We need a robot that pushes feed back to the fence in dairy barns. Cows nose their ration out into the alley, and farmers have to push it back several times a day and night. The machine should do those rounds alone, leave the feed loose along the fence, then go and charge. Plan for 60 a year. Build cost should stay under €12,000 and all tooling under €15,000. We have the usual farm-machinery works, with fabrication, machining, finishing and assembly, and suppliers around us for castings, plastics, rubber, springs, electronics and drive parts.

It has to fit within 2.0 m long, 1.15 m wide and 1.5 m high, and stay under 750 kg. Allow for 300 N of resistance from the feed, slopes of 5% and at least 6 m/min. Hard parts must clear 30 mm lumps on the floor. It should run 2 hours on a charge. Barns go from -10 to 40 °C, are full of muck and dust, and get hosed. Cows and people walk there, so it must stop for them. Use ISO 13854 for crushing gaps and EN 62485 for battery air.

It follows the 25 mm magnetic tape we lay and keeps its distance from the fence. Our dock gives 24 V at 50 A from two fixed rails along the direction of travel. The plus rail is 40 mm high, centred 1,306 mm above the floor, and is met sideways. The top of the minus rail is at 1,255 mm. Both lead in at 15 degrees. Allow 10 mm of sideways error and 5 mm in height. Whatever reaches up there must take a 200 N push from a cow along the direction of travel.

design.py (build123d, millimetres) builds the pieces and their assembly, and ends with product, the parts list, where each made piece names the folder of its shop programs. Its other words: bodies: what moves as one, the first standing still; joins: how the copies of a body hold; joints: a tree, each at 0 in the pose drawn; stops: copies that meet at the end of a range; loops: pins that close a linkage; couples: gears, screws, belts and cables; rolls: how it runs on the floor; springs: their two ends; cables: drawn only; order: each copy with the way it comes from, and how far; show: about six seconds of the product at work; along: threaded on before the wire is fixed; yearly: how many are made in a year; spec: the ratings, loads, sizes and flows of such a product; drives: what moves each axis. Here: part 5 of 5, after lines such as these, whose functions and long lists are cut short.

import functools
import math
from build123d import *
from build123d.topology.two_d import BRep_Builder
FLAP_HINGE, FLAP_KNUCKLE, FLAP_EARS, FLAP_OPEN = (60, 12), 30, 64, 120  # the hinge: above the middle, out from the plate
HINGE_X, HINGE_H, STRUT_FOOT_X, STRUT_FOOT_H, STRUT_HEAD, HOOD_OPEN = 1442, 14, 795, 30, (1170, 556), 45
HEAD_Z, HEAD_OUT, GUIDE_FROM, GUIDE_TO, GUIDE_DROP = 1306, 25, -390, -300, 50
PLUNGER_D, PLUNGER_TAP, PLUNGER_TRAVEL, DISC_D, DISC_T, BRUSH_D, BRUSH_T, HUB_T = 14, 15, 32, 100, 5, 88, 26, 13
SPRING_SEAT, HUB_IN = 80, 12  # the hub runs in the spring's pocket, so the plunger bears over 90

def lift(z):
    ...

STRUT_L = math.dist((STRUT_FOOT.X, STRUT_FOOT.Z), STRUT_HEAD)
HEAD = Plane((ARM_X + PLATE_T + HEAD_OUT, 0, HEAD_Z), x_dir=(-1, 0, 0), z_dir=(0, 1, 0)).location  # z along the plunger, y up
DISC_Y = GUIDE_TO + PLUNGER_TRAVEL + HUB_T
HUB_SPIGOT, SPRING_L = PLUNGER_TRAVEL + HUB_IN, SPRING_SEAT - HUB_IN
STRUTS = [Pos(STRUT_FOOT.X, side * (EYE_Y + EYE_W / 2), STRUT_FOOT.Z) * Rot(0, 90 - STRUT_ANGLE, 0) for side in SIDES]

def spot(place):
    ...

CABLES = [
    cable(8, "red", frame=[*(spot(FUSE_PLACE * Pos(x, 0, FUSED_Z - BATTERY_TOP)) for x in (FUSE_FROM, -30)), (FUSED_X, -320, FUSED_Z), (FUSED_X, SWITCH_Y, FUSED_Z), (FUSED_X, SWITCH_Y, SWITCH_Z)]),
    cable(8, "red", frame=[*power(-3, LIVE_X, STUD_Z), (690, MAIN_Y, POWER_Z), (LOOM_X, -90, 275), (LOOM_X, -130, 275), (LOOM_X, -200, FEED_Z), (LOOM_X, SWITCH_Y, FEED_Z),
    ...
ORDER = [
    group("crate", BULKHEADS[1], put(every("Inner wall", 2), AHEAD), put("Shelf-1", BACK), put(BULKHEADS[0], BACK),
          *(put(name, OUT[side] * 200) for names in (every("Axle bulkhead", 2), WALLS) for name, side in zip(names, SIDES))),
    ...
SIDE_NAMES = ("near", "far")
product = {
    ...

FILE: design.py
    "loops": [{"between": [f"{name} rod", "hood"], "at": spot(place * lift(STRUT_L)), "axis": [0, 1, 0]} for name, place in zip(SIDE_NAMES, STRUTS)],
    "stops": [
        {"joint": "hood", "at": 0, "between": ["Hood-1", "Hood seal-1"]}, {"joint": "hood", "at": HOOD_OPEN, "between": ["Strut rod-1", "Strut tube-1"]},
        {"joint": "flap", "at": 0, "between": ["Round flap-1", "Flap seat-1"]}, {"joint": "flap", "at": FLAP_OPEN, "between": ["Round flap-1", "Screen bezel-1"]},
        {"joint": "plunger", "at": 0, "between": ["Plunger clip-1", "Plunger guide-1"]}, {"joint": "plunger", "at": PLUNGER_TRAVEL, "between": ["Plunger hub-1", "Plunger guide-1"]},
    ],
    "springs": [{"copy": "Plunger spring-1", "from": ["hood", spot(HEAD * lift(GUIDE_TO - SPRING_SEAT))], "to": ["plunger", spot(HEAD * lift(DISC_Y - HUB_T - HUB_SPIGOT))]}],
    "couples": [{"follows": f"{name} pinion", "drive": drive, "between": [f"Pinion-{n}", f"Sprocket-{n}"], "belt": belt}
                for n, (name, drive, belt) in enumerate((("near", "near wheel", "Wheel chain-1"), ("far", "far wheel", "Wheel chain-2"), ("auger", "auger", "Auger chain-1")), 1)],
    "drives": [
        *({"joint": f"{name} wheel", "by": [f"Travel motor-{n}", f"Travel output-{n}"], "rated": 150, "peak": 280, "speed": 46, "brake": True} for n, name in enumerate(SIDE_NAMES, 1)),
        {"joint": "auger", "by": ["Auger motor-1", "Auger output-1"], "rated": 120, "peak": 240, "speed": 300, "brake": True},
    ],
    "rolls": {"along": [1, 0, 0], "wheels": [["near wheel", "Tyre-1"], ["far wheel", "Tyre-2"], ["castor wheel", "Castor wheel-1"]]},
    "cables": CABLES,
    "order": ORDER,
    "show": [
        {"move": {"roll": 300, "auger": -750}, "seconds": 2.5, "steady": True}, {"move": {"plunger": 24, "latch": 90}, "seconds": 0.5},
        {"move": {"hood": HOOD_OPEN, "flap": 90, "plunger": 0}, "seconds": 1.5}, {"move": {"hood": 0, "flap": 0}, "seconds": 1.2}, {"move": {"latch": 0}, "seconds": 0.3},
    ],
    "spec": {"size": [1700, 1000, 1300], "grams": 649000, "volts": 24, "watts": 1300, "run_hours": 2,
             "loads": [{"joint": "auger", "newton_metres": 120}, {"joint": "near wheel", "newton_metres": 150}, {"joint": "far wheel", "newton_metres": 150}]},
}
